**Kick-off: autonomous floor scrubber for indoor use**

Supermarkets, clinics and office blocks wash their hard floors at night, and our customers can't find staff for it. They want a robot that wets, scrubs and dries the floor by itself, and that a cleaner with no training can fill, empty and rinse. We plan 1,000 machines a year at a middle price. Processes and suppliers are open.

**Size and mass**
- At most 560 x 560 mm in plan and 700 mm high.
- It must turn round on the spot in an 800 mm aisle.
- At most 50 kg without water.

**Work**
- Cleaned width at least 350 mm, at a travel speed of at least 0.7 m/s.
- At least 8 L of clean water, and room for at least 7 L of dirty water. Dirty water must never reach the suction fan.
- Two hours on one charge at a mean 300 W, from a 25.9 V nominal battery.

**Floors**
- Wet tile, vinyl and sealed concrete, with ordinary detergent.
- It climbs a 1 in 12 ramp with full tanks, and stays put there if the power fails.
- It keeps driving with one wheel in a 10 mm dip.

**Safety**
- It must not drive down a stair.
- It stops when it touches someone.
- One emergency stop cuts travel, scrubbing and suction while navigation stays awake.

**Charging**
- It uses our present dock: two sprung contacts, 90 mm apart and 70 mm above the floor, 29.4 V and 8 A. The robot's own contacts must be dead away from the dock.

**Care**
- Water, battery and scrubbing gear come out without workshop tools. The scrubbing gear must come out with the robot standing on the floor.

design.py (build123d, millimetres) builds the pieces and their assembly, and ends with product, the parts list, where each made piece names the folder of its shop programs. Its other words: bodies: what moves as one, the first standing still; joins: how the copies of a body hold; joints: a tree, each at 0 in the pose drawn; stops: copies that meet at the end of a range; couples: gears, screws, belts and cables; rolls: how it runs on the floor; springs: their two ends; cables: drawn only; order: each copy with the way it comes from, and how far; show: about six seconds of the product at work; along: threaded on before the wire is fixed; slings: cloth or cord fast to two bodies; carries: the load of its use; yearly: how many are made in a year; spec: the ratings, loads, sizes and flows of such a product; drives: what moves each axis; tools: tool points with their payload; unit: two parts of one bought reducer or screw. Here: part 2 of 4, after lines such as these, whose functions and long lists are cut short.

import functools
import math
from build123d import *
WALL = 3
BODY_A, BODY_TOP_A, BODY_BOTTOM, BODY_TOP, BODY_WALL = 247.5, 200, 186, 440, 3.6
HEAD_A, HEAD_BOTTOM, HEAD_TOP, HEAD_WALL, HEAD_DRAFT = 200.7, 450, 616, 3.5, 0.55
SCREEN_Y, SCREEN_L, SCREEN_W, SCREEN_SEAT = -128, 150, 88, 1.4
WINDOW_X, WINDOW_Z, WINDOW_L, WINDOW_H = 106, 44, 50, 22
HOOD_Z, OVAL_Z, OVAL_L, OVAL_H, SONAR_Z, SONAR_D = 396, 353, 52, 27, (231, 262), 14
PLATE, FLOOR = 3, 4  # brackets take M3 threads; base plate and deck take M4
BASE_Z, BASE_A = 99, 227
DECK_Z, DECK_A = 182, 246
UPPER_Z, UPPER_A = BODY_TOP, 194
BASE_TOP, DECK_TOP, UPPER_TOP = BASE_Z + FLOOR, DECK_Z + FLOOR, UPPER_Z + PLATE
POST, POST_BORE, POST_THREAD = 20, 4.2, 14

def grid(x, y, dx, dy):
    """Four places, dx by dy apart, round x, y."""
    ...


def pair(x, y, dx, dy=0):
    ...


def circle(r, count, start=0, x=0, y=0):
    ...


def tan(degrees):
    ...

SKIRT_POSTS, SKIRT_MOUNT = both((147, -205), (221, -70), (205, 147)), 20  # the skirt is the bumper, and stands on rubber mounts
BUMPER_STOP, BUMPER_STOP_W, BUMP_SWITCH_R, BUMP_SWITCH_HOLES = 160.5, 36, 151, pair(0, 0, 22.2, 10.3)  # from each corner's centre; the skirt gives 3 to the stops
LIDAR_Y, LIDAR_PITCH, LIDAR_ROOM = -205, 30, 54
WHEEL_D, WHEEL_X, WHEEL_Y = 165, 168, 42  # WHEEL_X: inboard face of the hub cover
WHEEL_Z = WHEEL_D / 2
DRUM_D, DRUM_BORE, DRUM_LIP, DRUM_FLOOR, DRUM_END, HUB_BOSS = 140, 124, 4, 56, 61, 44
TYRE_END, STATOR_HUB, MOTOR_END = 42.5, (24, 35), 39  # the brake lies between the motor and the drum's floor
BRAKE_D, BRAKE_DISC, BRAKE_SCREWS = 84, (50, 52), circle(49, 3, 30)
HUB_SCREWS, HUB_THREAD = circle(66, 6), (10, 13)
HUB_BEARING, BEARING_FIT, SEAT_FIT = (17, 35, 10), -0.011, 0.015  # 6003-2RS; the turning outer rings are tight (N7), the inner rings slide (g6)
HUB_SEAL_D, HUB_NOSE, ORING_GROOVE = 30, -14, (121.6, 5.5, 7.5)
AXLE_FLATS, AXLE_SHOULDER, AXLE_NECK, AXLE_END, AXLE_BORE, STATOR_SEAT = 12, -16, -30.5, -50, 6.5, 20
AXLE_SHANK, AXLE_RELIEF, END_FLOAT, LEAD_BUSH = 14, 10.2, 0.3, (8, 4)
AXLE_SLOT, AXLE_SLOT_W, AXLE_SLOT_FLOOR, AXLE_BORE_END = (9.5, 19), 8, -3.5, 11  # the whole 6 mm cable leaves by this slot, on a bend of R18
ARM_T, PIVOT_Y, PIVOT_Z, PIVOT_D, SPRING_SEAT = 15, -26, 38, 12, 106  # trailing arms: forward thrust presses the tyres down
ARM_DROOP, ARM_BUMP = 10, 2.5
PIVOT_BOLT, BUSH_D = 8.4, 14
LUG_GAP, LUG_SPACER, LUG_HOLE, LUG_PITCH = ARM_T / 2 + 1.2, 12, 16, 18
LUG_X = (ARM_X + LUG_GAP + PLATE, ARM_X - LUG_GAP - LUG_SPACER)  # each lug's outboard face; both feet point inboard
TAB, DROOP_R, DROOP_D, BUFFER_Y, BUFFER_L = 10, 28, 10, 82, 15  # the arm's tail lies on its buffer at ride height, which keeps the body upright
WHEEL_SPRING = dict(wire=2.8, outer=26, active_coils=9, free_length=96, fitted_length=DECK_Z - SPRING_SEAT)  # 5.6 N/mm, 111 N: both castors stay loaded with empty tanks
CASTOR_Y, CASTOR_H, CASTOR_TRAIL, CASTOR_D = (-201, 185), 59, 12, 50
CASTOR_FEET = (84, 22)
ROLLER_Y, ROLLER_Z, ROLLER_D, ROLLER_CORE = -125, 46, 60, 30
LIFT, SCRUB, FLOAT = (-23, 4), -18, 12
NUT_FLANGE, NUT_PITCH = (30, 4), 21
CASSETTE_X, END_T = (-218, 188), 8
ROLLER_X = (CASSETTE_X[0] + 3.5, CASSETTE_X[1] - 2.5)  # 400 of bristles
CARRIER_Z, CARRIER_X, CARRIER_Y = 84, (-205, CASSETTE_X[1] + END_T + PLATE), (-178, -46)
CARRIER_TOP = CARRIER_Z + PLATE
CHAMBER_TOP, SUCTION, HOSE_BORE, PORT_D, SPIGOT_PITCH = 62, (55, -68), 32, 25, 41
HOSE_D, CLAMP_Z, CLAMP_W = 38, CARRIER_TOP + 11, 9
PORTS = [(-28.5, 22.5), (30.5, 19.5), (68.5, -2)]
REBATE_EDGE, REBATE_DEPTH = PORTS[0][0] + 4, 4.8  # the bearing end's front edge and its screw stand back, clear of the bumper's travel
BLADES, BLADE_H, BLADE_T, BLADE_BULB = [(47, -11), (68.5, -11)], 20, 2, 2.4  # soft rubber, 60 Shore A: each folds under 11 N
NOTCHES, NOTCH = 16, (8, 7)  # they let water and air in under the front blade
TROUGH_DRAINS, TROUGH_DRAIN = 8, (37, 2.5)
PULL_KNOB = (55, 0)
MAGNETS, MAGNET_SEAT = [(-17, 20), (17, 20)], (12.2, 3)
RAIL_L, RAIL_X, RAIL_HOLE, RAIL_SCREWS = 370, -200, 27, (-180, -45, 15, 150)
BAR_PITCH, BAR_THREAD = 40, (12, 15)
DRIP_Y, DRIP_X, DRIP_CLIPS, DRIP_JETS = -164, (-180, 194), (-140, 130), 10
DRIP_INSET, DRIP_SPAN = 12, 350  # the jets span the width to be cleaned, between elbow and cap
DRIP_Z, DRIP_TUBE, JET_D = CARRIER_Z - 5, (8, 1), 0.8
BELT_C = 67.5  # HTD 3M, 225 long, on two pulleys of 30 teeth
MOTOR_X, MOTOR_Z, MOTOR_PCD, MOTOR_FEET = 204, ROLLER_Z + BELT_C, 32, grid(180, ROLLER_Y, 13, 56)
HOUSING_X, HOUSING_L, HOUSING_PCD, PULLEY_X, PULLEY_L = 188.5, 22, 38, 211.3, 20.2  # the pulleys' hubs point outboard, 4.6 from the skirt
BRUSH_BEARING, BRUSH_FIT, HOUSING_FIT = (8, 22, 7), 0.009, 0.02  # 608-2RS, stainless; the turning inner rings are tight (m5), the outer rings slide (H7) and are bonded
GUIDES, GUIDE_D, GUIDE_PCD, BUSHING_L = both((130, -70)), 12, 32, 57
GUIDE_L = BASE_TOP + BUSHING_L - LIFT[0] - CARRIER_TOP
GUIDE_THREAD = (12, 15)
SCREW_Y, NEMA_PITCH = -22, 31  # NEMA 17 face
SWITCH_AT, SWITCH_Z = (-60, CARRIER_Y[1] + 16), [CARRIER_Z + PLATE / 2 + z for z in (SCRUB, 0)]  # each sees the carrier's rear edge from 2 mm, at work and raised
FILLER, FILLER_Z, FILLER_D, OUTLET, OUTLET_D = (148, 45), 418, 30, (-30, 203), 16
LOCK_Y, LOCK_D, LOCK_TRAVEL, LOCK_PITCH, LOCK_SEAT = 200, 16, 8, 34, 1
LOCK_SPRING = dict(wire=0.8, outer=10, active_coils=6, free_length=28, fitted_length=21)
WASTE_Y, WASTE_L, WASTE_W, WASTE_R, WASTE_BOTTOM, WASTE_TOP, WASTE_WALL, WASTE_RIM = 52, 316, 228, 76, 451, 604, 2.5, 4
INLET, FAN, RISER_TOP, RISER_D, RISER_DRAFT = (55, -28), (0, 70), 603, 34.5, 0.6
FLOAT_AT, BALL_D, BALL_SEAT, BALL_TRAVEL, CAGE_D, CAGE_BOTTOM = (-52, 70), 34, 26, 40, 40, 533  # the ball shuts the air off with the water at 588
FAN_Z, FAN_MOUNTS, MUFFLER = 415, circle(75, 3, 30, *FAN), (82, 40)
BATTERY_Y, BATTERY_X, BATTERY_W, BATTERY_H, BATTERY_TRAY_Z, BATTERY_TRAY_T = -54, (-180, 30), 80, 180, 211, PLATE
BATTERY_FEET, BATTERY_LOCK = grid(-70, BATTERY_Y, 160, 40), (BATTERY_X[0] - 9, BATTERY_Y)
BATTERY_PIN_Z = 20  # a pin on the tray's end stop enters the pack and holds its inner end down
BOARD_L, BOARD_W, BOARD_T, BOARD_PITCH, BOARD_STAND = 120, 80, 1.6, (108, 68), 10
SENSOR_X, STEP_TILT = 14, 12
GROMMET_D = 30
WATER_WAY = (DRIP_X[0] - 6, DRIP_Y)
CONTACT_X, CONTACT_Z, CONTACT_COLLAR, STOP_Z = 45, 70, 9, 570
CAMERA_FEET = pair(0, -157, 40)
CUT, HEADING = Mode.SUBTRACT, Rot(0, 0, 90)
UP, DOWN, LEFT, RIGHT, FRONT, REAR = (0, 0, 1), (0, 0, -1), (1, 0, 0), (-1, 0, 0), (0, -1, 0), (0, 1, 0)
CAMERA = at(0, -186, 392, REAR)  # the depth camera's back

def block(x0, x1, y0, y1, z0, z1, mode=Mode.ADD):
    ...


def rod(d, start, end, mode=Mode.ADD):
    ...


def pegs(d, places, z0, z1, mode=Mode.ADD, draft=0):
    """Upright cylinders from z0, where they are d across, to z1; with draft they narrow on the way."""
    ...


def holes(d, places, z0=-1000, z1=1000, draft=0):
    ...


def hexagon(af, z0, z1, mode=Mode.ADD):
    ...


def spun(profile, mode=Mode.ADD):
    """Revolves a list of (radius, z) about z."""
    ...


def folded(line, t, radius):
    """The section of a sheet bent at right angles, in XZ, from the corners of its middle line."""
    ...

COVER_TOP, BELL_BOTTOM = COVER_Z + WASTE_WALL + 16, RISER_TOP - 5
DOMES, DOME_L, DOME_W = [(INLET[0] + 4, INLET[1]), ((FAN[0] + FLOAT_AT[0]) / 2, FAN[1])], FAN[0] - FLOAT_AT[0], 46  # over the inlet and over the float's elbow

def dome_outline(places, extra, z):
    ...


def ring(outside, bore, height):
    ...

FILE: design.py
def post_section():
    """20 x 20 profile with a T slot in each side."""
    slot = [(10, -3), (8.2, -3), (8.2, -5), (6.6, -5), (4.6, -3), (4.6, 3), (6.6, 5), (8.2, 5), (8.2, 3), (10, 3), (10, 9), (9, 10)]
    return [p for x, y in ((1, 0), (0, 1), (-1, 0), (0, -1)) for p in ((u * x - v * y, u * y + v * x) for u, v in slot)]


def post(length):
    with BuildPart() as part:
        with BuildSketch():
            Polygon(*post_section(), align=None)
        extrude(amount=length)
        holes(POST_BORE, [(0, 0)])
        for z, way in ((0, 1), (length, -1)):  # M5 in both ends
            holes(5, [(0, 0)], z, z + way * POST_THREAD)
    return part.part


def make_lower_post():
    return post(DECK_Z - BASE_TOP)


def make_middle_post():
    return post(UPPER_Z - DECK_TOP)


def make_upper_post():
    return post(HEAD_TOP - WALL - UPPER_TOP)


def make_castor_bracket():
    """A top hat; z = 0 lies on the castor's collar."""
    top, side, end = BASE_Z - CASTOR_H - PLATE / 2, 28.5, CASTOR_FEET[0] / 2 + 9
    with BuildPart() as bracket:
        extrude(folded([(-end, top), (-side, top), (-side, PLATE / 2), (side, PLATE / 2), (side, top), (end, top)], PLATE, PLATE), amount=20, both=True)
        holes(4.5, grid(0, 0, *CASTOR_FEET))
        holes(8.4, [(0, 0)])
    return bracket.part


def make_pivot_lug():
    """The origin lies on the pivot's axis, in the outboard face."""
    top = BASE_Z - PIVOT_Z - PLATE / 2
    with BuildPart() as lug:
        extrude(folded([(PLATE / 2, -17), (PLATE / 2, top), (LUG_HOLE + PLATE + 8, top)], PLATE, PLATE), amount=17, both=True)
        fillet(lug.edges().filter_by(Axis.X).group_by(Axis.Z)[0], 12)
        rod(PIVOT_BOLT, (-1, 0, 0), (PLATE + 1, 0, 0), CUT)
        rod(5.3, (-1, 0, DROOP_R), (PLATE + 1, 0, DROOP_R), CUT)
        holes(4.5, pair(LUG_HOLE + PLATE, 0, 0, LUG_PITCH))
    return lug.part


def make_battery_tray():
    t, half = BATTERY_TRAY_T, BATTERY_W / 2 + 0.5 + BATTERY_TRAY_T / 2
    x0, x1 = BATTERY_X[0] - 24, BATTERY_X[1]
    with BuildPart() as tray:
        sides = folded([(-half, 44), (-half, t / 2), (half, t / 2), (half, 44)], t, t)
        extrude(Location((x0, BATTERY_Y, 0), (0, 0, 90)) * sides, amount=x1 - 6 - x0, dir=LEFT)
        fillet(tray.edges().filter_by(Axis.Y).group_by(Axis.Z)[-1], 10)
        extrude(Pos(0, BATTERY_Y) * folded([(x1 - 6, t / 2), (x1 + t / 2, t / 2), (x1 + t / 2, 30)], t, t), amount=25, both=True)  # end stop
        rod(3, (x1 - 1, BATTERY_Y, BATTERY_PIN_Z), (x1 + t + 1, BATTERY_Y, BATTERY_PIN_Z), CUT)
        holes(4.5, BATTERY_FEET)
        holes(LOCK_D + 0.4, [BATTERY_LOCK])
        holes(3, pair(*BATTERY_LOCK, 0, LOCK_PITCH))
    return tray.part


def make_camera_bracket():
    y, z = CAMERA.position.Y, CAMERA.position.Z
    with BuildPart() as bracket:
        section = folded([(y + 1, z - 12), (y + 1, UPPER_Z - 15), (y + 17, UPPER_Z - 15), (y + 17, UPPER_Z - 1), (y + 44, UPPER_Z - 1)], 2, 2)
        extrude(Rot(0, 0, 90) * section, amount=30, both=True)
        holes(4.5, CAMERA_FEET, UPPER_Z - 3, UPPER_Z)
        for x in (-22.5, 22.5):
            rod(3.4, (x, y - 1, z), (x, y + 3, z), CUT)
    return bracket.part


def make_switch_bracket():
    """It hangs under the base plate, behind the carrier."""
    with BuildPart() as bracket:
        extrude(folded([(24, -PLATE / 2), (PLATE / 2, -PLATE / 2), (PLATE / 2, SWITCH_Z[0] - BASE_Z - 7)], PLATE, PLATE), amount=14, both=True)
        holes(4.5, pair(17, 0, 0, 12))
        for z in SWITCH_Z:
            rod(3, (-1, -8, z - BASE_Z), (PLATE + 1, -8, z - BASE_Z), CUT)
    return bracket.part


def lock_button_profile():
    top = PLATE + LOCK_TRAVEL - 0.5
    return [(5.5, -2), (10, -2), (10, 0), (LOCK_D / 2, 0), (LOCK_D / 2, top - 1), (LOCK_D / 2 - 1, top), (0, top), (0, LOCK_SEAT), (5.5, LOCK_SEAT)]


def make_lock_button():
    """Stands in the way of the tank or the battery until it is pressed; z = 0 lies under the plate."""
    with BuildPart() as button:
        spun(lock_button_profile())
    return button.part


def make_lock_cup():
    floor = LOCK_SEAT - LOCK_SPRING["fitted_length"]
    with BuildPart() as cup:
        with BuildSketch():
            SlotOverall(LOCK_PITCH + 9, 10)
        extrude(amount=-3)
        pegs(25, [(0, 0)], 0, -4.5 - LOCK_TRAVEL, draft=1)
        pegs(16, [(0, 0)], 0, floor - 2.5, draft=1)
        holes(20.8, [(0, 0)], 0, -2 - LOCK_TRAVEL, 1)
        holes(11.4, [(0, 0)], 0, floor, 1)
        holes(4, [(0, 0)])  # drain
        holes(3.4, pair(0, 0, LOCK_PITCH))
    return cup.part


def coil(spring):
    return ring(spring["outer"], spring["outer"] - 2 * spring["wire"], spring["fitted_length"])


def make_lock_spring():
    return coil(LOCK_SPRING)


def charge_contact_profile():
    """The collar fills the skirt's wall, so that the nut clamps terminal and washer on brass; an M6 stud with its relief."""
    collar = CONTACT_COLLAR / 2
    return [(0, -16), (2.3, -16), (3, -15.3), (3, -WALL - 2), (2.3, -WALL - 2), (2.3, -WALL), (collar, -WALL), (collar, 0), (12, 0), (12, 2), (10.5, 3.5), (0, 3.5)]


def make_charge_contact():
    with BuildPart() as contact:
        spun(charge_contact_profile())
    return contact.part


def board():
    with BuildPart() as part:
        with BuildSketch():
            Rectangle(BOARD_L, BOARD_W)
        extrude(amount=BOARD_T)
        holes(3.2, grid(0, 0, *BOARD_PITCH))
    return part.part


def make_power_board():
    return board()


def make_control_board():
    return board()


# ================================================================ hub motors and suspension
# In a wheel, z is the axis and points outboard; z = 0 is the cover's inboard face.
def drum_profile():
    seat, bottom = (HUB_BEARING[1] - SEAT_FIT) / 2, DRUM_FLOOR + HUB_BEARING[2] + END_FLOAT
    return [(DRUM_BORE / 2 + 0.8, DRUM_LIP), (DRUM_D / 2 - 0.5, DRUM_LIP), (DRUM_D / 2, DRUM_LIP + 0.5), (DRUM_D / 2, DRUM_END - 1), (DRUM_D / 2 - 1, DRUM_END),
            (HUB_BOSS / 2, DRUM_END), (HUB_BOSS / 2, bottom + 4), (HUB_BOSS / 2 - 1, bottom + 5), (0, bottom + 5), (0, bottom + 1.5), (12.5, bottom + 1.5), (12.5, bottom),
            (seat, bottom), (seat, DRUM_FLOOR + 0.5), (seat + 0.5, DRUM_FLOOR), (DRUM_BORE / 2 - 1, DRUM_FLOOR), (DRUM_BORE / 2 - 1, MOTOR_END), (DRUM_BORE / 2, MOTOR_END),
            (DRUM_BORE / 2, DRUM_LIP + 0.8)]


def make_hub_drum():
    with BuildPart() as drum:
        spun(drum_profile())
        for d, depth in zip((4, 3.3), HUB_THREAD):
            holes(d, HUB_SCREWS, DRUM_LIP, DRUM_LIP + depth)
        holes(4.5, BRAKE_SCREWS, DRUM_FLOOR, DRUM_END)
    return drum.part


def cover_profile():
    seat, spigot, bottom = (HUB_BEARING[1] - SEAT_FIT) / 2, DRUM_BORE / 2 - 0.03, DRUM_LIP - HUB_BEARING[2]
    return [(HUB_SEAL_D / 2 + 0.5, HUB_NOSE), (HUB_BOSS / 2 - 1, HUB_NOSE), (HUB_BOSS / 2, HUB_NOSE + 1), (HUB_BOSS / 2, 0), (DRUM_D / 2, 0),
            (DRUM_D / 2, DRUM_LIP), (spigot, DRUM_LIP), (spigot, DRUM_LIP + 4.5), (spigot - 0.5, DRUM_LIP + 5), (57, DRUM_LIP + 5), (57, DRUM_LIP),
            (seat + 0.5, DRUM_LIP), (seat, DRUM_LIP - 0.5), (seat, bottom), (HUB_SEAL_D / 2, bottom), (HUB_SEAL_D / 2, HUB_NOSE + 0.5)]


def make_hub_cover():
    d, z0, z1 = ORING_GROOVE
    with BuildPart() as cover:
        spun(cover_profile())
        spun([(d / 2, z0), (DRUM_BORE / 2, z0), (DRUM_BORE / 2, z1), (d / 2, z1)], CUT)
        holes(4.5, HUB_SCREWS)
    return cover.part


def axle_profile(stock=0):
    """stock is left on both journals for grinding; the seats of stator and brake are knurled."""
    r, shank, seat, end = (HUB_BEARING[0] + BEARING_FIT) / 2 + stock, AXLE_SHANK / 2, STATOR_SEAT / 2, DRUM_FLOOR + HUB_BEARING[2]
    return [(0, AXLE_END), (5.2, AXLE_END), (6, AXLE_END + 0.8), (6, AXLE_NECK), (shank - 0.5, AXLE_NECK), (shank, AXLE_NECK + 0.5), (shank, AXLE_SHOULDER),
            (8.2, AXLE_SHOULDER), (r, AXLE_SHOULDER + 1 + 3 * stock), (r, DRUM_LIP), (seat - 0.5, DRUM_LIP), (seat, DRUM_LIP + 1), (seat, STATOR_HUB[1]),
            (11, STATOR_HUB[1]), (11, MOTOR_END), (seat, MOTOR_END), (seat, DRUM_FLOOR - 0.5), (seat - 0.5, DRUM_FLOOR), (r, DRUM_FLOOR), (r, end - 0.6 - stock), (7.9, end), (0, end)]


def make_axle():
    with BuildPart() as axle:
        spun(axle_profile())
        spun([(AXLE_RELIEF / 2, AXLE_NECK - 2), (7, AXLE_NECK - 2), (7, AXLE_NECK), (AXLE_RELIEF / 2, AXLE_NECK)], CUT)  # relief of the M12 x 1.25 thread
        for side in (1, -1):
            block(side * AXLE_FLATS / 2, side * 12, -12, 12, AXLE_NECK, AXLE_SHOULDER, CUT)
        holes(AXLE_BORE, [(0, 0)], AXLE_END, AXLE_BORE_END)  # the leads run through the axle
        holes(LEAD_BUSH[0], [(0, 0)], AXLE_END, AXLE_END + LEAD_BUSH[1])
        with BuildSketch(Plane.YZ.offset(AXLE_SLOT_FLOOR)):
            with Locations((0, sum(AXLE_SLOT) / 2)):
                SlotCenterToCenter(AXLE_SLOT[1] - AXLE_SLOT[0], AXLE_SLOT_W, rotation=90)
        extrude(amount=STATOR_SEAT, mode=CUT)
    return axle.part


def make_tyre():
    with BuildPart() as tyre:
        spun([(DRUM_D / 2, DRUM_LIP + 1), (WHEEL_D / 2, DRUM_LIP + 1), (WHEEL_D / 2, TYRE_END), (DRUM_D / 2, TYRE_END)])
        fillet(tyre.edges().filter_by(GeomType.CIRCLE).sort_by(SortBy.RADIUS)[-2:], 7)
    return tyre.part


AXLE_AT = (WHEEL_Y - PIVOT_Y, WHEEL_Z - PIVOT_Z)  # on the arm, from its pivot


def make_suspension_arm():
    y, z = AXLE_AT
    seat, tail, tail_top = SPRING_SEAT - PIVOT_Z, BUFFER_Y + 10 - PIVOT_Y, BASE_Z - BUFFER_L - PIVOT_Z
    horn = -DROOP_R * math.sin(math.radians(ARM_DROOP)) - DROOP_D / 2  # this face meets the droop pad
    with BuildPart() as arm:
        with BuildSketch() as outline:
            Polygon((-17, -27), (y + 10, z - 17), (tail, tail_top - 10), (tail, tail_top), (y + 24, tail_top), (y + 15, z + 11), (y + 15, seat), (y + 6, seat), (y + 6, seat + TAB),
                    (y - 6, seat + TAB), (y - 6, seat), (y - 15, seat), (y - 15, z + 11), (horn, 12), (horn, DROOP_R + 5), (-17, DROOP_R + 5), align=None)
            fillet(outline.vertices().sort_by(Axis.Y)[0], 15)
            Circle(BUSH_D / 2, mode=CUT)  # seat of two flanged bushes 12 x 14
        extrude(amount=ARM_T)
        with BuildSketch():  # the axle's two flats take the motor's torque
            with Locations(AXLE_AT):
                Circle(AXLE_SHANK / 2 + 0.1)
                Rectangle(20, AXLE_FLATS + 0.2, mode=Mode.INTERSECT)
        extrude(amount=ARM_T, mode=CUT)
    return arm.part


PIN_GRIP = LUG_X[0] - LUG_X[1] + PLATE


def pivot_sleeve_profile():
    r, bore = PIVOT_D / 2 - 0.02, PIVOT_BOLT / 2
    end = -LUG_GAP - LUG_SPACER  # a collar sets the lugs further apart
    return [(bore, end), (8.7, end), (9, end + 0.3), (9, -LUG_GAP), (r, -LUG_GAP), (r, LUG_GAP - 0.3), (r - 0.3, LUG_GAP), (bore, LUG_GAP)]


def make_pivot_sleeve():
    """The bolt clamps it between the lugs, and the arm's bushes run on it."""
    with BuildPart() as sleeve:
        spun(pivot_sleeve_profile())
    return sleeve.part


def make_wheel_spring():
    return coil(WHEEL_SPRING)


# ================================================================ lift carrier and brush drive
RAIL_HOLES = [(x, ROLLER_Y + s * RAIL_HOLE) for s in (1, -1) for x in RAIL_SCREWS]
CLIP_HOLES = [(x, DRIP_Y - 9) for x in DRIP_CLIPS]


def make_carrier():
    (x0, x1), (y0, y1), mid = CARRIER_X, CARRIER_Y, CARRIER_Z + PLATE / 2
    with BuildPart() as carrier:
        with BuildSketch(Plane.XY.offset(CARRIER_Z)):
            with Locations(((x0 + x1 - 7) / 2, (y0 + y1) / 2)):
                RectangleRounded(x1 - 7 - x0, y1 - y0, 8)
            with Locations((0, y1)):  # this tongue lies on the lead screw's nut
                RectangleRounded(44, 2 * (SCREW_Y - y1 + 16), 12)
            with Locations(*[(x, ROLLER_Y) for x in (-140, -25, 90)]):
                SlotOverall(90, 26, mode=CUT)
        extrude(amount=PLATE)
        flange = folded([(x1 - 10, mid), (x1 - PLATE / 2, mid), (x1 - PLATE / 2, ROLLER_Z - 20)], PLATE, PLATE)
        extrude(Pos(0, ROLLER_Y) * flange, amount=24.5, both=True)
        rod(28.2, (x1 - 5, ROLLER_Y, ROLLER_Z), (x1, ROLLER_Y, ROLLER_Z), CUT)
        for y in (ROLLER_Y - HOUSING_PCD / 2, ROLLER_Y + HOUSING_PCD / 2):
            rod(3, (x1 - 5, y, ROLLER_Z), (x1, y, ROLLER_Z), CUT)
        holes(HOSE_BORE + 0.3, [SUCTION])
        holes(11, [WATER_WAY])
        holes(8.6, [(0, SCREW_Y)])
        holes(5.5, GUIDES)
        holes(3.4, MOTOR_FEET)
        holes(3, RAIL_HOLES + CLIP_HOLES + pair(*SUCTION, SPIGOT_PITCH) + pair(0, SCREW_Y, NUT_PITCH))
    return carrier.part


def guide_pin_profile():
    r = GUIDE_D / 2 - 0.01
    return [(0, 0), (r - 0.3, 0), (r, 0.3), (r, GUIDE_L - 1), (r - 1, GUIDE_L), (0, GUIDE_L)]


def make_guide_pin():
    with BuildPart() as pin:
        spun(guide_pin_profile())
        for z, way in ((0, 1), (GUIDE_L, -1)):  # M5 in both ends
            for d, depth in zip((5, 4.2), GUIDE_THREAD):
                holes(d, [(0, 0)], z, z + way * depth)
    return pin.part


def make_motor_bracket():
    """The motor slides up in its slots to tighten the belt; the foot is unscrewed from below to change it."""
    mid, x = CARRIER_TOP + PLATE / 2, MOTOR_X + PLATE / 2
    with BuildPart() as bracket:
        extrude(Pos(0, ROLLER_Y) * folded([(x - 12, mid), (x, mid), (x, MOTOR_Z + 23)], PLATE, PLATE), amount=23, both=True)
        with BuildSketch(Plane.XY.offset(CARRIER_TOP)):
            with Locations((MOTOR_X - 25, ROLLER_Y)):
                RectangleRounded(38, 70, 5)
        extrude(amount=PLATE)
        holes(3, MOTOR_FEET)
        with BuildSketch(Plane.YZ.offset(MOTOR_X)):
            with Locations((ROLLER_Y, MOTOR_Z)):
                SlotCenterToCenter(2, 20.4, rotation=90)
                with Locations(*circle(MOTOR_PCD / 2, 4, 45)):
                    SlotCenterToCenter(2, 4.4, rotation=90)
        extrude(amount=PLATE, mode=CUT)
    return bracket.part


HOUSING_FLANGE = CARRIER_X[1] - HOUSING_X


def housing_profile():
    """Lip seal on the wet side, then two 608 bearings."""
    r, w = (BRUSH_BEARING[1] + HOUSING_FIT) / 2, BRUSH_BEARING[2]
    return [(r + 0.4, 0), (13.2, 0), (14, 0.8), (14, HOUSING_FLANGE), (23, HOUSING_FLANGE), (23, HOUSING_FLANGE + 3), (14, HOUSING_FLANGE + 3), (14, HOUSING_L - 0.5), (13.5, HOUSING_L),
            (r + 0.4, HOUSING_L), (r, HOUSING_L - 0.4), (r, HOUSING_L - 2 * w), (9, HOUSING_L - 2 * w), (9, w), (r, w), (r, 0.4)]


def make_spindle_housing():
    with BuildPart() as housing:
        spun(housing_profile())
        holes(3.4, pair(0, 0, HOUSING_PCD))
    return housing.part


DOG_AF, DOG_PLAY, DOG_END, SPINDLE_END = 12, 0.2, -20, 42.5
FLAT, FLAT_FROM = 3.5, HOUSING_L + 1  # for the pulleys' set screws


def spindle_profile(stock=0):
    """stock is left on the bearing seat for grinding."""
    shoulder, seat = HOUSING_L - 2 * BRUSH_BEARING[2], (BRUSH_BEARING[0] + BRUSH_FIT) / 2 + stock
    return [(0, DOG_END), (4.5, DOG_END), (7, DOG_END + 2.5), (7, -2), (5, -2), (5, shoulder - 0.5), (4.5, shoulder), (seat, shoulder), (seat, HOUSING_L - 0.3),
            (3.99, HOUSING_L), (3.99, SPINDLE_END - 0.5), (3.5, SPINDLE_END), (0, SPINDLE_END)]


def make_spindle():
    """The pointed hexagon finds the roller's socket as the cassette slides home."""
    with BuildPart() as spindle:
        hexagon(DOG_AF, DOG_END, SPINDLE_END)
        spun(spindle_profile(), Mode.INTERSECT)
        block(-5, -FLAT, -5, 5, FLAT_FROM, SPINDLE_END, CUT)
    return spindle.part


SPIGOT_GASKET = 5
SPIGOT_BOTTOM = CHAMBER_TOP + 3.7  # squeezes the foam by 26 to 35%, with the play of the rails


def spigot_profile():
    r = HOSE_BORE / 2
    return [(PORT_D / 2, SPIGOT_BOTTOM), (r - 0.3, SPIGOT_BOTTOM), (r, SPIGOT_BOTTOM + 0.3), (r, CARRIER_TOP), (24.5, CARRIER_TOP), (24.5, CARRIER_TOP + 3), (r, CARRIER_TOP + 3),
            (r, CARRIER_TOP + 28), (r - 1, CARRIER_TOP + 30), (PORT_D / 2, CARRIER_TOP + 30)]


SPIGOT_WAIST = (HOSE_BORE - 1.5, CLAMP_Z - 1, CLAMP_Z + CLAMP_W + 1)  # the clamp draws the cuff in here, behind a bead


def make_suction_spigot():
    d, z0, z1 = SPIGOT_WAIST
    with BuildPart() as spigot:
        spun(spigot_profile())
        spun([(d / 2, z0), (HOSE_BORE, z0), (HOSE_BORE, z1), (d / 2, z1)], CUT)
        holes(3.4, pair(0, 0, SPIGOT_PITCH))
    return spigot.part


def rail_section():
    return [(14, -6), (34, -6), (34, 0), (20.4, 0), (20.4, -3.4), (14, -3.4)]


def make_rail():
    """Along z; y = 0 lies under the carrier, x = 0 over the roller."""
    with BuildPart() as rail:
        with BuildSketch():
            Polygon(*rail_section(), align=None)
        extrude(amount=RAIL_L)
        for z in rail_holes():
            rod(3.4, (RAIL_HOLE, -6, z), (RAIL_HOLE, 0, z), CUT)
    return rail.part


def rail_holes():
    return [x - RAIL_X for x in RAIL_SCREWS]


def drip_jets():
    pitch = DRIP_SPAN / (DRIP_JETS - 1)
    return [DRIP_INSET + pitch * k for k in range(DRIP_JETS)]


def make_drip_bar():
    with BuildPart() as bar:
        pegs(DRIP_TUBE[0], [(0, 0)], 0, DRIP_X[1] - DRIP_X[0])
        holes(DRIP_TUBE[0] - 2 * DRIP_TUBE[1], [(0, 0)])
        for z in drip_jets():
            rod(JET_D, (0, 0, z), (0, -5, z), CUT)
    return bar.part


# ================================================================ cassette
# Along z, about the roller's axis; x points rearward and y up.
HOOD_IN, HOOD_OUT, HOOD_FOOT, CHAMBER_FRONT, CHAMBER_REAR, TEE_T = 32.5, 34.5, -22, 44, 72.5, 2.9
TROUGH_RAMP = [(24.5, HOOD_FOOT), (30.6, -12)]  # the roller's underside runs rearward, and throws grit up this ramp into the trough

def cassette_section():
    """Roller hood, T rail, debris trough, suction chamber, screw ports and blade grooves."""
    roof, tee, low, wall = CHAMBER_TOP - ROLLER_Z, CARRIER_Z - 0.4 - ROLLER_Z, BLADES[0][1], HOOD_OUT - HOOD_IN
    foot, lip = TROUGH_RAMP
    with BuildSketch() as section:
        Circle(HOOD_OUT)
        Rectangle(100, 100, align=(Align.CENTER, Align.MAX), mode=CUT)
        Polygon((-HOOD_OUT, 0), (-HOOD_OUT, HOOD_FOOT), (-HOOD_IN, HOOD_FOOT), (-HOOD_IN, low), (CHAMBER_REAR, low), (CHAMBER_REAR, roof), (0, roof), (0, 0), align=None)
        Polygon((-10, 30), (10, 30), (10, tee - TEE_T), (20, tee - TEE_T), (20, tee), (-20, tee), (-20, tee - TEE_T), (-10, tee - TEE_T), align=None)
        Circle(HOOD_IN, mode=CUT)
        Rectangle(2 * HOOD_IN, 100, align=(Align.CENTER, Align.MAX), mode=CUT)
        for x0, x1 in ((0, CHAMBER_FRONT - wall), (CHAMBER_FRONT, CHAMBER_REAR - wall)):
            Polygon((x0, -30), (x1, -30), (x1, roof - wall), (x0, roof - wall), align=None, mode=CUT)
        Polygon(foot, (CHAMBER_FRONT, HOOD_FOOT), (CHAMBER_FRONT, low - 4.3), (BLADES[0][0], low - 4.3), BLADES[0], (CHAMBER_FRONT - wall, low),
                (CHAMBER_FRONT - wall, HOOD_FOOT + wall), (foot[0] + 3.6, HOOD_FOOT + wall), (lip[0] + 1.7, lip[1] - 1), lip, align=None)
        with Locations(*PORTS):
            Circle(3.3)
        with Locations(*BLADES):
            Circle(BLADE_BULB + wall)
        with Locations(*PORTS):
            Circle(1.4, mode=CUT)
        with Locations(*BLADES):
            Circle(BLADE_BULB + 0.2, mode=CUT)
            Rectangle(BLADE_T + 0.4, 6, align=(Align.CENTER, Align.MAX), mode=CUT)
        with Locations(*[Location((*p, 0), (0, 0, turn)) for p, turn in zip(PORTS, (140, 50, 180))]):
            Rectangle(4, 1.6, align=(Align.MIN, Align.CENTER), mode=CUT)
    return section.sketch


CASSETTE_L = CASSETTE_X[1] - CASSETTE_X[0]
SUCTION_PORT = (SUCTION[1] - ROLLER_Y, CHAMBER_TOP - ROLLER_Z, SUCTION[0] - CASSETTE_X[0])
DRAINS = [(TROUGH_DRAIN[0], HOOD_FOOT, CASSETTE_L * (k + 0.5) / TROUGH_DRAINS) for k in range(TROUGH_DRAINS)]


def make_cassette_body():
    with BuildPart() as part:
        extrude(cassette_section(), amount=CASSETTE_L)
        rod(PORT_D, SUCTION_PORT, Vector(SUCTION_PORT) + (0, -4, 0), CUT)
        for mouth in DRAINS:
            rod(TROUGH_DRAIN[1], mouth, Vector(mouth) + (0, 3, 0), CUT)
    return part.part


def blade_section():
    with BuildSketch() as section:
        Circle(BLADE_BULB)
        Rectangle(BLADE_T, BLADE_H, align=(Align.CENTER, Align.MAX))
    return section.sketch


def make_blade():
    with BuildPart() as blade:
        extrude(blade_section(), amount=CASSETTE_L)
    return blade.part


def make_front_blade():
    """Notched; a wing at each end shuts the suction channel."""
    with BuildPart() as blade:
        extrude(blade_section(), amount=CASSETTE_L)
        with BuildSketch(Plane.YZ):
            with Locations((-BLADE_H, CASSETTE_L / 2)):
                with GridLocations(0, CASSETTE_L / NOTCHES, 1, NOTCHES):
                    SlotOverall(2 * NOTCH[1], NOTCH[0])
        extrude(amount=BLADE_T, both=True, mode=CUT)
        with BuildSketch(Plane.YZ.offset(BLADE_T / 2)):
            with Locations(*pair(8.5 - BLADE_H, CASSETTE_L / 2, 0, CASSETTE_L - 2.4)):
                Rectangle(12, 2.4)
        extrude(amount=BLADES[1][0] - BLADES[0][0] - BLADE_T - 1, taper=1)
    return blade.part


def end_plate_outline(low):
    """low: the edge under the roller's axis."""
    roof = CHAMBER_TOP - ROLLER_Z - 0.8  # a half step that leads the spigot's gasket onto the chamber
    with BuildSketch() as outline:
        with BuildLine():
            step = [(HOOD_IN, low), (HOOD_IN, HOOD_FOOT)] if low > HOOD_FOOT else []
            Polyline((-HOOD_OUT, 10), (-HOOD_OUT, low), *step, (CHAMBER_REAR + 0.5, HOOD_FOOT), (CHAMBER_REAR + 0.5, roof - 3), (CHAMBER_REAR - 2, roof),
                     (34.5, roof), (34.5, 23), (29, 28.5), (22, 29), (14, 31.5), (-14, 31.5), (-22, 29), (-29, 28.5), (-33.5, 23), close=True)
        make_face()
    return outline.sketch


def make_drive_end():
    with BuildPart() as plate:
        extrude(end_plate_outline(HOOD_FOOT), amount=END_T)
        with BuildSketch():  # carries the drive plug's collar while the cassette is out; clear of the housing screws' tips
            Circle(PLUG_COLLAR[0] / 2 + 0.75)
            SlotCenterToCenter(HOUSING_PCD, 8)
        extrude(amount=END_T, mode=CUT)
        holes(3.8, PORTS)
        holes(MAGNET_SEAT[0], MAGNETS, END_T - MAGNET_SEAT[1], END_T)
    return plate.part


def make_bearing_end(milled=True):
    r = BRUSH_BEARING[1] / 2
    with BuildPart() as plate:
        extrude(end_plate_outline(-r), amount=END_T)
        with BuildSketch():  # the roller's bearing drops out downward
            Circle(r + 0.05)
            Rectangle(2 * r + 0.1, 20, align=(Align.CENTER, Align.MAX))
        extrude(amount=END_T, mode=CUT)
        if milled:
            block(-HOOD_OUT, REBATE_EDGE, -r, HOOD_OUT, 0, REBATE_DEPTH, CUT)
        holes(3.8, PORTS)
        holes(4, [PULL_KNOB])
        for x in (-BAR_PITCH / 2, BAR_PITCH / 2):
            rod(4, (x, -r, END_T / 2), (x, BAR_THREAD[0] - r, END_T / 2), CUT)
            rod(3.3, (x, -r, END_T / 2), (x, BAR_THREAD[1] - r, END_T / 2), CUT)
    return plate.part


def make_retaining_bar():
    """It swings on one screw and hooks under the thumb screw."""
    with BuildPart() as bar:
        with BuildSketch():
            SlotOverall(BAR_PITCH + 12, 10)
            with Locations((BAR_PITCH / 2, 0), (-BAR_PITCH / 2, 0)):
                Circle(2.2, mode=CUT)
            with Locations((-BAR_PITCH / 2, 0)):
                Rectangle(4.4, 8, align=(Align.CENTER, Align.MIN), mode=CUT)
        extrude(amount=2)
    return bar.part


PLUG_D, PLUG_L = ROLLER_CORE + 0.7, 20  # the polypropylene tube stretches over the knurled plugs
PLUG_COLLAR = (34, 29.5, 8)  # outside, bore, length: it runs free round the spindle housing


def drive_plug_profile():
    r, collar, bore, end = PLUG_D / 2, PLUG_COLLAR[0] / 2, PLUG_COLLAR[1] / 2, PLUG_COLLAR[2]
    return [(DOG_AF / 2, -PLUG_L), (r - 1, -PLUG_L), (r, 1 - PLUG_L), (r, 0), (collar, 0), (collar, end), (bore + 0.8, end), (bore, end - 0.8), (bore, 2), (8.5, 2), (DOG_AF / 2, -0.5)]


def make_drive_plug():
    with BuildPart() as plug:
        spun(drive_plug_profile())
        hexagon(DOG_AF + DOG_PLAY, -PLUG_L, 2, CUT)
    return plug.part


def idle_plug_profile():
    r, seat = PLUG_D / 2, (BRUSH_BEARING[0] + BRUSH_FIT) / 2
    return [(10, -PLUG_L), (r - 1, -PLUG_L), (r, 1 - PLUG_L), (r, 0), (18, 0), (18, 2), (5.5, 2), (5.5, 4), (seat, 4), (seat, 10.6), (3.6, 11), (0, 11), (0, -4), (10, -4)]


def make_idle_plug():
    with BuildPart() as plug:
        spun(idle_plug_profile())
    return plug.part


# ================================================================ standard parts
HEADS = {"button": {3: (5.7, 1.65, 2), 4: (7.6, 2.2, 2.5), 5: (9.5, 2.75, 3)}, "cap": {3: (5.5, 3, 2.5), 4: (7, 4, 3), 5: (8.5, 5, 4)}}  # ISO 7380, ISO 4762


@functools.cache
def make_screw(kind, d, length):
    head, high, key = HEADS[kind][d]
    crown = [(head / 2, 0.15 * high), (0.4 * head, 0.62 * high), (0.25 * head + 0.3, high)] if kind == "button" else [(head / 2, 0.9 * high), (0.45 * head, high)]
    with BuildPart() as screw:
        spun([(0, -length), (0.38 * d, -length), (d / 2, 0.12 * d - length), (d / 2, 0), (head / 2, 0), *crown, (0, high)])
        hexagon(key, 0.4 * high, high, CUT)
    return screw.part


def make_sunk_screw():  # ISO 10642 M3 x 10
    with BuildPart() as screw:
        spun([(0, -10), (1.2, -10), (1.5, -9.7), (1.5, -1.86), (3.36, 0), (0, 0)])
        hexagon(2, -1.2, 0, CUT)
    return screw.part


@functools.cache
def make_tapping_screw(d, length):
    head, high = {2.2: (4.2, 1.8), 2.9: (5.5, 2.4), 3.5: (6.6, 2.9)}[d]
    with BuildPart() as screw:
        spun([(0, -length), (0.1 * d, -length), (d / 2, 0.8 * d - length), (d / 2, 0), (head / 2, 0), (head / 2, 0.55 * high), (0.33 * head, high), (0, high)])
        block(-0.25 * head, 0.25 * head, -0.35, 0.35, 0.4 * high, high, CUT)
        block(-0.35, 0.35, -0.25 * head, 0.25 * head, 0.4 * high, high, CUT)
    return screw.part


def make_hex_bolt(d, length):  # ISO 4017
    af, high = {4: (7, 2.8), 8: (13, 5.3)}[d]
    with BuildPart() as bolt:
        spun([(0, -length), (0.39 * d, -length), (d / 2, 0.11 * d - length), (d / 2, 0), (0, 0)])
        hexagon(af, 0, high)
    return bolt.part


def make_shoulder_screw():
    """The lead nut slides on it; z = 0 is the shoulder."""
    length = NUT_FLANGE[1] + FLOAT
    with BuildPart() as screw:
        spun([(0, -6), (1.5, -6), (1.5, 0), (2, 0), (2, length), (3.5, length), (3.5, length + 3), (0, length + 3)])
        hexagon(2, length + 1, length + 3, CUT)
    return screw.part


def make_pull_knob():
    with BuildPart() as knob:
        spun([(0, -8), (2, -8), (2, 0), (5, 0), (4, 3), (4, 9), (8, 12), (8, 16), (6, 17), (0, 17)])
    return knob.part


def make_thumb_screw():
    with BuildPart() as screw:
        spun([(0, -10), (2, -10), (2, 0), (4, 0), (4, 2), (6, 2), (6, 6), (0, 6)])
        holes(1, circle(6.1, 18), 2, 6)
    return screw.part


def make_nut(d, af, high, collar=0):
    with BuildPart() as nut:
        hexagon(af, 0, high)
        if collar:
            pegs(0.93 * af, [(0, 0)], high, high + collar)
        holes(d, [(0, 0)])
    return nut.part


def make_standoff(d, af, length, stud):
    with BuildPart() as standoff:
        hexagon(af, 0, length)
        pegs(d, [(0, 0)], 0, -stud)
        holes(d, [(0, 0)], length, length - min(12, length - 3))
    return standoff.part


def make_inner_ring(bearing):
    d, outside, w = bearing
    return ring(d + 0.32 * (outside - d), d, w)


def make_outer_ring(bearing):
    d, outside, w = bearing
    return ring(outside, d + 0.32 * (outside - d) + 0.5, w)


def make_lip_seal(d, outside):
    r, h = d / 2, (outside + 0.2 - d) / 2  # the rubber case is made oversize
    with BuildPart() as seal:
        spun([(r + 1.5, 0), (r + h, 0), (r + h, 7), (r + 0.75 * h, 7), (r + 0.72 * h, 2), (r + 2.2, 2), (r + 2.4, 6.5), (r + 1.5, 6.6), (r, 5), (r + 1.4, 2)])
    return seal.part


def make_o_ring():
    with BuildPart() as seal:
        Torus(ORING_GROOVE[0] / 2 + 0.7, 0.75)
    return seal.part


def make_flanged_bush():
    with BuildPart() as bush:
        spun([(PIVOT_D / 2 + 0.03, -6), (BUSH_D / 2 + 0.03, -6), (BUSH_D / 2 + 0.03, 0), (10, 0), (10, 1), (PIVOT_D / 2 + 0.03, 1)])
    return bush.part


def make_grommet(d=GROMMET_D, t=FLOOR):
    r = d / 2
    with BuildPart() as grommet:
        spun([(r - 2.5, -1.5), (r + d / 15, -1.5), (r + d / 15, 0), (r, 0), (r, t), (r + 3, t), (r + 3, t + 1.5), (r - 2.5, t + 1.5)])
    return grommet.part


# ================================================================ bought units
def make_stator():
    """27 wound teeth on a pressed hub, with the Hall and encoder board."""
    bore, (z0, z1) = STATOR_SEAT / 2 - 0.015, STATOR_HUB
    with BuildPart() as stator:
        spun([(bore, z0), (15, z0), (15, 26), (34, 26), (34, 11), (55.5, 11), (55.5, 35), (34, 35), (34, 30), (15, 30), (15, z1), (bore, z1)])
        with BuildSketch(Plane.XY.offset(11)):
            with PolarLocations(54.5, 27):
                Rectangle(4, 2.5)
        extrude(amount=24, mode=CUT)
        with BuildSketch(Plane.XY.offset(8)):  # coil heads
            with PolarLocations(45, 27, 180 / 27):
                Rectangle(13, 8)
        extrude(amount=30)
        block(22, 35, -9, 9, 9.4, 11.2)
        block(27, 35, -6, 6, 16, 26)  # terminals
    return stator.part


def make_magnet_ring():
    """30 magnets in a steel ring."""
    with BuildPart() as rotor:
        spun([(56, 10), (DRUM_BORE / 2 - 0.03, 10), (DRUM_BORE / 2 - 0.03, MOTOR_END), (59, MOTOR_END), (59, 36), (56, 36)])
        with BuildSketch(Plane.XY.offset(10)):
            with PolarLocations(57, 30):
                Rectangle(3.5, 1)
        extrude(amount=26, mode=CUT)
    return rotor.part


def make_brake_body():
    """Coil, springs, armature and end plate: without current they grip the disc."""
    bore, r, (z0, z1) = STATOR_SEAT / 2 - 0.015, BRAKE_D / 2, BRAKE_DISC
    with BuildPart() as brake:
        spun([(bore, MOTOR_END), (r, MOTOR_END), (r, z0 - 0.1), (29, z0 - 0.1), (29, z1 + 0.1), (r, z1 + 0.1), (r, DRUM_FLOOR - 1), (13, DRUM_FLOOR - 1), (13, DRUM_FLOOR - 3), (bore, DRUM_FLOOR - 3)])
    return brake.part


def make_brake_disc():
    """The lined disc in its driving ring, which is screwed to the drum's floor."""
    r, (z0, z1) = BRAKE_D / 2 + 2, BRAKE_DISC
    with BuildPart() as disc:
        spun([(30, z0), (r, z0), (r, DRUM_FLOOR - 8), (r + 10, DRUM_FLOOR - 8), (r + 10, DRUM_FLOOR), (r, DRUM_FLOOR), (r, z1), (30, z1)])
        holes(4, BRAKE_SCREWS)
    return disc.part


def make_buffer():
    with BuildPart() as buffer:
        spun([(0, -BUFFER_L), (7.5, -BUFFER_L), (9.5, -10), (9.5, 0), (1.5, 0), (1.5, -7), (0, -7)])
    return buffer.part


def make_castor_mount():
    with BuildPart() as mount:
        spun([(0, -21), (3.5, -21), (3.5, 0), (4, 0), (4, 14), (3, 15), (0, 15)])
        hexagon(13, -3, 0)
    return mount.part


CASTOR_AXLE = CASTOR_D / 2 - CASTOR_H


def make_castor_hood():
    with BuildPart() as part:
        with BuildSketch(Plane.XZ):
            with Locations((CASTOR_TRAIL, CASTOR_AXLE)):
                Circle(CASTOR_D / 2 + 1)
                Rectangle(120, 120, rotation=35, align=(Align.CENTER, Align.MAX), mode=CUT)
                Circle(12)
        extrude(amount=6, both=True)
        pegs(17, [(0, 0)], -3.2, -23.2)
        for side in (1, -1):
            rod(CASTOR_D + 2, (CASTOR_TRAIL, side * 6, CASTOR_AXLE), (CASTOR_TRAIL, side * 20, CASTOR_AXLE), CUT)
        rod(6.2, (CASTOR_TRAIL, -16, CASTOR_AXLE), (CASTOR_TRAIL, 16, CASTOR_AXLE), CUT)
        holes(7.2, [(0, 0)], 0, -21.2)
    return part.part


def make_castor_wheels():
    r = CASTOR_D / 2
    side = [(3, 6.3), (r - 2, 6.3), (r, 8.3), (r, 13.3), (r - 2, 15.3), (r - 6, 15.3), (r - 6, 13.8), (4.8, 13.8), (4.8, 15.3), (0, 15.3)]
    with BuildPart() as wheels:
        spun([*side, *[(r, -z) for r, z in side[::-1]]])
    return wheels.part


def make_brush():
    """Eight twisted rows of nylon tufts on a polypropylene tube."""
    length = ROLLER_X[1] - ROLLER_X[0]
    with BuildSketch() as rows:
        with PolarLocations(0, 8):
            Polygon((17, -2), (29.7, -4), (ROLLER_D / 2, 0), (29.7, 4), (17, 2), align=None)
        RegularPolygon(18.5, 16)
    with BuildPart() as brush:
        add(Solid.extrude_linear_with_rotation(rows.face(), (0, 0, 0), (0, 0, length), 90))
        holes(ROLLER_CORE, [(0, 0)])
    return brush.part


def make_brush_motor():
    with BuildPart() as motor:
        spun([(4.1, 2), (10, 2), (10, 0), (21, 0), (21, -36), (20, -36), (20, -37), (21, -37), (21, -98), (19, -100), (0, -100), (0, -8), (4.1, -8)])
        holes(4, circle(MOTOR_PCD / 2, 4, 45), 0, -8)
    return motor.part


def make_brush_motor_shaft():
    with BuildPart() as shaft:
        pegs(8, [(0, 0)], -7.9, 26)
        block(-5, -FLAT, -5, 5, 6, 26, CUT)
    return shaft.part


PULLEY_MID = 13.85  # from the hub's end to the middle of the teeth


def make_pulley():
    with BuildPart() as pulley:
        spun([(4, 0), (10, 0), (10, 7.5), (16, 7.5), (16, 8.7), (12.6, 8.7), (12.6, 19), (16, 19), (16, PULLEY_L), (4, PULLEY_L)])
        with BuildSketch(Plane.XY.offset(8.7)):
            Circle(13.95)
            Circle(12, mode=CUT)
            with PolarLocations(13.7, 30):
                Circle(1, mode=CUT)
        extrude(amount=10.3)
        rod(4, (0, 0, 3.75), (11, 0, 3.75), CUT)
    return pulley.part


def make_set_screw():  # ISO 4026 M4 x 5
    with BuildPart() as screw:
        spun([(0, -5), (1.3, -5), (2, -4.3), (2, 0), (0, 0)])
        hexagon(2, -2, 0, CUT)
    return screw.part


def make_belt():
    with BuildPart() as belt:
        with BuildSketch():
            with Locations((BELT_C / 2, 0)):
                SlotCenterToCenter(BELT_C, 30.6)
                SlotCenterToCenter(BELT_C, 27.9, mode=CUT)
        extrude(amount=4.5, both=True)
    return belt.part


def make_lift_motor():
    with BuildPart() as motor:
        block(-21, 21, -21, 21, 0, 34)
        chamfer(motor.edges().filter_by(Axis.Z), 4)
        pegs(22, [(0, 0)], 0, -2)
        block(-8, 8, 21, 27, 24, 33)  # socket
        holes(3, grid(0, 0, NEMA_PITCH, NEMA_PITCH), 0, 4.5)
        holes(8.2, [(0, 0)], -2, 20)
    return motor.part


def make_lead_screw():
    with BuildPart() as screw:
        pegs(7.9, [(0, 0)], 19.9, -63)
    return screw.part


def make_lead_nut():
    d, t = NUT_FLANGE
    with BuildPart() as nut:
        spun([(4, 0), (4, -14), (6, -14), (6, -t), (d / 2, -t), (d / 2, 0)])
        holes(4.5, pair(0, 0, NUT_PITCH))
    return nut.part


def make_ball_bushing():  # LMF12LUU, the long pattern
    with BuildPart() as bushing:
        spun([(GUIDE_D / 2 + 0.01, 0), (21, 0), (21, 6), (10.5, 6), (10.5, BUSHING_L), (GUIDE_D / 2 + 0.01, BUSHING_L)])
        holes(4.5, circle(GUIDE_PCD / 2, 4, 45))
    return bushing.part


def make_limit_switch():
    with BuildPart() as switch:
        block(-13, 13, -4, 4, 0, 7)
        block(-5, 5, -4, 4, 7, 14)
        holes(3.4, [(8, 0)])
    return switch.part


def make_bump_switch():
    """Its spring lever points along y, half a millimetre from the skirt."""
    with BuildPart() as switch:
        block(-14, 14, -8, 8, 0, 10)
        with BuildSketch(Plane.XY.offset(3)):
            Polygon((-12, 7.5), (10, 12.2), (10, 12.7), (-12, 8.2), align=None)
        extrude(amount=4)
        holes(3.1, BUMP_SWITCH_HOLES)
    return switch.part


def make_skirt_mount():
    with BuildPart() as mount:
        pegs(15, [(0, 0)], 0, SKIRT_MOUNT)
        pegs(4, [(0, 0)], 0, -10)
        holes(4, [(0, 0)], SKIRT_MOUNT - 8, SKIRT_MOUNT)
    return mount.part


def make_hose_clamp():
    with BuildPart() as clamp:
        pegs(HOSE_D + 1.4, [(0, 0)], 0, CLAMP_W)
        rod(CLAMP_W - 0.5, (HOSE_D / 2 + 4, -8, CLAMP_W / 2), (HOSE_D / 2 + 4, 10, CLAMP_W / 2))
        holes(HOSE_D - 0.1, [(0, 0)])
    return clamp.part


def make_float_cage():
    """An elbow that is pushed onto the air riser; the ball rises in the cage and shuts the seat above it."""
    middle, top, socket = DOMES[1:], COVER_TOP - WASTE_WALL - 1, RISER_TOP - 12
    riser = RISER_D - 2 * (socket - WASTE_BOTTOM - WASTE_WALL) * tan(RISER_DRAFT)
    with BuildPart() as cage:
        extrude(dome_outline(middle, -1.5, RISER_TOP), amount=top - RISER_TOP)
        extrude(dome_outline(middle, -3, RISER_TOP + 1.5), amount=top - RISER_TOP - 3, mode=CUT)
        pegs(35.5, [FAN], socket, RISER_TOP)
        holes(riser - 0.06, [FAN], socket, RISER_TOP, RISER_DRAFT)
        pegs(CAGE_D, [FLOAT_AT], CAGE_BOTTOM, RISER_TOP)
        holes(BALL_D + 2, [FLOAT_AT], CAGE_BOTTOM + 2, RISER_TOP)
        holes(BALL_SEAT, [FAN, FLOAT_AT], RISER_TOP, RISER_TOP + 2)
        with BuildSketch(Plane.XY.offset(CAGE_BOTTOM + 2)):
            with Locations(FLOAT_AT):
                with PolarLocations(CAGE_D / 2 - 2, 6):
                    Rectangle(6, 12)
        extrude(amount=RISER_TOP - CAGE_BOTTOM - 5, mode=CUT)
    return cage.part


def make_float_ball():
    with BuildPart() as ball:
        Sphere(BALL_D / 2)
    return ball.part


def make_p_clip():
    with BuildPart() as clip:
        rod(10, (-5, 0, -5), (5, 0, -5))
        block(-5, 5, -14, 0, -2, 0)
        rod(8, (-5, 0, -5), (5, 0, -5), CUT)
        holes(3.4, [(0, -9)])
    return clip.part


def make_tube_elbow():
    with BuildPart() as elbow:
        pegs(9.6, [(0, 0)], -10, 10)
        rod(9.6, (0, 0, -6), (0, 16, -6))
        holes(7.92, [(0, 0)], 0, 10)
        holes(5, [(0, 0)], -8, 0)
        rod(6, (0, 0, -6), (0, 16, -6), CUT)
    return elbow.part


def make_tube_cap():
    with BuildPart() as cap:
        spun([(0, 0), (3.96, 0), (3.96, -8), (4.8, -8), (4.8, 2), (0, 2)])
    return cap.part


def make_fan():
    x, y = MUFFLER[0] - FAN[0], MUFFLER[1] - FAN[1]
    with BuildPart() as fan:
        spun([(13, 9), (16, 9), (16, 0), (60, 0), (65, -5), (65, -45), (60, -50), (45, -50), (45, -100), (40, -105), (0, -105), (0, -70), (5.1, -70), (5.1, -46), (61, -46), (61, -4), (13, -4)])
        with BuildSketch():
            with PolarLocations(70, 3, 30):
                SlotOverall(28, 18)
            Circle(62, mode=CUT)
        extrude(amount=-3)
        holes(4.5, circle(75, 3, 30))
        rod(32, (0.7 * x, 0.7 * y, -26), (x, y, -26))  # outlet, turned down
        pegs(32, [(x, y)], -8, -75)
        rod(26, (0.6 * x, 0.6 * y, -26), (x, y, -26), CUT)
        holes(27, [(x, y)], -11, -75)
    return fan.part


def make_impeller():
    with BuildPart() as impeller:
        spun([(0, -69.9), (5, -69.9), (5, -40), (52, -40), (52, -38), (8, -38), (6, -25), (0, -25)])
        with BuildSketch(Plane.XY.offset(-38)):
            with PolarLocations(33, 9):
                Rectangle(36, 1.2, rotation=30)
        extrude(amount=28)
    return impeller.part


def make_fan_mount():
    with BuildPart() as mount:
        pegs(15, [(0, 0)], 0, UPPER_Z - FAN_Z)
        holes(4, [(0, 0)], 0, 8)
        holes(4, [(0, 0)], UPPER_Z - FAN_Z - 8, UPPER_Z - FAN_Z)
    return mount.part


def make_muffler():
    """Its tail pipe leads the damp air through deck and base plate, onto the floor."""
    low, end = DECK_Z - 5 - FAN_Z, BASE_Z - 6 - FAN_Z
    with BuildPart() as muffler:
        spun([(15.97, -60), (19, -60), (19, -76), (25, -82), (25, low + 24), (18, low + 16), (18, end), (16, end), (16, low), (14, low + 16), (14, -75), (15.97, -75)])
    return muffler.part


def footed(length, width, height, feet, foot):
    """A case on a foot plate 3 thick."""
    block(-length / 2, length / 2, -width / 2, width / 2, 0, height)
    block(-foot[0] / 2, foot[0] / 2, -foot[1] / 2, foot[1] / 2, 0, 3)
    holes(4.5, feet)


def make_wheel_driver():
    with BuildPart() as driver:
        footed(128, 90, 24, grid(0, 0, 140, 70), (150, 90))
        with BuildSketch(Plane.XY.offset(24)):  # fins
            with GridLocations(10, 0, 12, 1):
                Rectangle(2, 86)
        extrude(amount=7)
        for side in (1, -1):
            block(side * 64, side * 71, -22, 22, 8, 20)  # motor plugs
        block(-45, 45, -52, -45, 8, 20)  # supply and CAN plugs
    return driver.part


def make_brush_driver():
    with BuildPart() as driver:
        footed(68, 46, 22, pair(0, 0, 80), (90, 46))
        block(-26, 26, 23, 29, 6, 18)
    return driver.part


def make_bus_block():
    with BuildPart() as bus:
        footed(48, 26, 14, pair(0, 0, 60), (70, 20))
        pegs(6, grid(0, 0, 28, 12) + pair(0, 0, 0, 12), 14, 18)
    return bus.part


def make_contactor():
    with BuildPart() as contactor:
        footed(40, 38, 44, pair(0, 0, 52), (62, 20))
        pegs(8, pair(0, 0, 20), 44, 50)
    return contactor.part


def make_fuse_holder():
    with BuildPart() as holder:
        footed(48, 22, 24, pair(0, 0, 60), (70, 18))
    return holder.part


def make_pump():
    with BuildPart() as pump:
        footed(40, 40, 42, pair(0, 0, 52), (62, 30))
        rod(32, (0, -20, 22), (0, -52, 22))
        pegs(6, pair(0, 0, 20), 42, 52)
    return pump.part


def make_water_valve():
    with BuildPart() as valve:
        footed(22, 30, 20, pair(0, 0, 36), (46, 16))
        pegs(20, [(0, 0)], 20, 46)
        rod(6, (0, -24, 11), (0, 24, 11))
    return valve.part


def make_tank_socket():
    z = OUTLET[1] - DECK_TOP
    with BuildPart() as socket:
        footed(24, 32, z + 12, pair(0, 0, 36), (46, 16))
        rod(6, (0, -16, z), (0, -26, z))
        rod(12.2, (0, 16, z), (0, 0, z), CUT)
        add(Solid.make_cone(10, 6.1, 4, Plane((0, 16, z), z_dir=FRONT)), mode=CUT)  # lead-in
    return socket.part


def make_tank_valve():
    """Self-closing outlet with a strainer; z points into the tank."""
    with BuildPart() as valve:
        spun([(3, -16), (5, -16), (6, -15), (6, -2), (11, -2), (11, 0), (OUTLET_D / 2, 0), (OUTLET_D / 2, 22), (3, 22)])
    return valve.part


def make_filler_plug():
    with BuildPart() as plug:
        spun([(0, 3), (18, 3), (18, 0), (FILLER_D / 2 + 0.5, 0), (FILLER_D / 2 + 0.5, -6), (FILLER_D / 2 - 1, -8), (12, -8), (12, 0), (0, 0)])
        block(-12, 12, -1.5, 1.5, 3, 14)
    return plug.part


def make_level_sensor():
    with BuildPart() as sensor:
        block(-9, 9, -14, 14, 0, 5)
    return sensor.part


def make_sensor_pad():
    """It holds the level sensor against the waste tank's wall."""
    with BuildPart() as pad:
        block(-10, 10, -15, 15, 0, 5)
    return pad.part


def make_battery():
    x0, x1 = BATTERY_X
    with BuildPart() as battery:
        block(x0, x1, -BATTERY_W / 2, BATTERY_W / 2, 4, 4 + BATTERY_H)
        fillet(battery.edges().filter_by(Axis.X), 6)
        for side in (1, -1):
            block(x0, x1 - 4, side * 28, side * 34, 0, 4)  # runners
        with BuildSketch(Plane.XZ):  # this lip rides over the lock button, which then stands against it
            Polygon((x0, 0), (x0 + 3, 0), (x0 + 11, 4), (x0, 4), align=None)
        extrude(amount=14, both=True)
        block(x0 - 18, x0, -8, 8, 70, 160)  # handle
        block(x0 - 11, x0, -8, 8, 78, 152, CUT)
        block(x0, x0 + 12, -34, -14, 30, 46, CUT)  # keyed socket
        rod(7.5, (x1 - 12, 0, BATTERY_PIN_Z - BATTERY_TRAY_T), (x1, 0, BATTERY_PIN_Z - BATTERY_TRAY_T), CUT)  # locating hole
    return battery.part


def make_battery_plug():
    with BuildPart() as plug:
        block(-22, 12, -10.03, 10.03, -8, 8)
    return plug.part


def make_computer():
    with BuildPart() as computer:
        footed(130, 80, 30, grid(0, 0, 142, 60), (152, 76))
        with BuildSketch(Plane.XY.offset(30)):
            with GridLocations(10, 0, 12, 1):
                Rectangle(2, 76)
        extrude(amount=8)
        pegs(9, [(-58, -34)], 30, 120)  # aerial
    return computer.part


LIDAR_HEAD = 170 - BASE_TOP


def make_lidar():
    with BuildPart() as lidar:
        with BuildSketch():
            RectangleRounded(56, 56, 8)
        extrude(amount=52)
        pegs(44, [(0, 0)], 52, LIDAR_HEAD - 0.3)
        holes(4, pair(0, 0, LIDAR_PITCH), 0, 8)
        holes(8.1, [(0, 0)], 45, LIDAR_HEAD)
    return lidar.part


def make_lidar_head():
    with BuildPart() as head:
        spun([(0, 45.1), (4, 45.1), (4, LIDAR_HEAD), (21, LIDAR_HEAD), (21, LIDAR_HEAD + 10.5), (0, LIDAR_HEAD + 10.5)])
        for x in (-6, 6):
            rod(8, (x, -21, LIDAR_HEAD + 5.5), (x, -16, LIDAR_HEAD + 5.5), CUT)  # sender and receiver
    return head.part


def make_depth_camera():
    """Its lenses lie in the hood's slot and look down at 45 degrees; z points rearward and y down."""
    with BuildPart() as camera:
        with BuildSketch(Plane.YZ):
            Polygon((-11, 0), (-11, -18), (7.7, -36.7), (14.7, -29.7), (14.7, 0), align=None)
        extrude(amount=38, both=True)
        holes(3, pair(0, 0, 45), 0, -6)
    return camera.part


def make_twin_sonar():
    with BuildPart() as sonar:
        with BuildSketch(Plane.XY.offset(-0.6)):
            SlotOverall(OVAL_L - 0.1, OVAL_H - 0.1)
        extrude(amount=-16)
        chamfer(sonar.faces().sort_by(Axis.Z)[-1].edges(), 1)
        with BuildSketch(Plane.XY.offset(-BODY_WALL)):
            SlotOverall(OVAL_L + 6, OVAL_H + 4)
        extrude(amount=-2)
        holes(16, pair(0, 0, 24), 0, -1.4)
    return sonar.part


def make_round_sonar():
    with BuildPart() as sonar:
        spun([(0, -16), (SONAR_D / 2, -16), (SONAR_D / 2, 0), (8.5, 0), (8.5, 1.2), (6.5, 2.8), (3.5, 2.8), (3, -1), (0, -1)])
    return sonar.part


def sensor_case():
    """A round case for one end of a low window."""
    pegs(WINDOW_H - 3.4, [(0, 0)], -15, -11)
    pegs(WINDOW_H - 0.2, [(0, 0)], -15, -16.6)


def make_range_sensor():
    with BuildPart() as sensor:
        sensor_case()
        pegs(6, pair(0, 0, 0, 8), -11, -9)
    return sensor.part


def make_step_sensor():
    """It looks ahead and down, and misses the floor at a stair."""
    with BuildPart() as sensor:
        sensor_case()
        rod(10, (0, 1.5, -12.5), (0, 1.5 - 7 * tan(STEP_TILT), -5.5))
    return sensor.part


def make_cliff_sensor():
    with BuildPart() as sensor:
        block(-14, 14, -6, 4, -14, 0)
        block(-7, 7, 4, 16, -3, 0)
        holes(4.5, [(0, 10)])
    return sensor.part


def make_screen():
    with BuildPart() as screen:
        with BuildSketch():
            RectangleRounded(SCREEN_L, SCREEN_W, 2)
        extrude(amount=-SCREEN_SEAT)
        block(4 - SCREEN_L / 2, SCREEN_L / 2 - 4, 4 - SCREEN_W / 2, SCREEN_W / 2 - 4, -9, -SCREEN_SEAT)
    return screen.part


def make_eye():
    with BuildPart() as eye:
        block(-12, 12, -12, 12, -6, 0)
        pegs(4.6, [(0, 0)], 0, 4)
    return eye.part
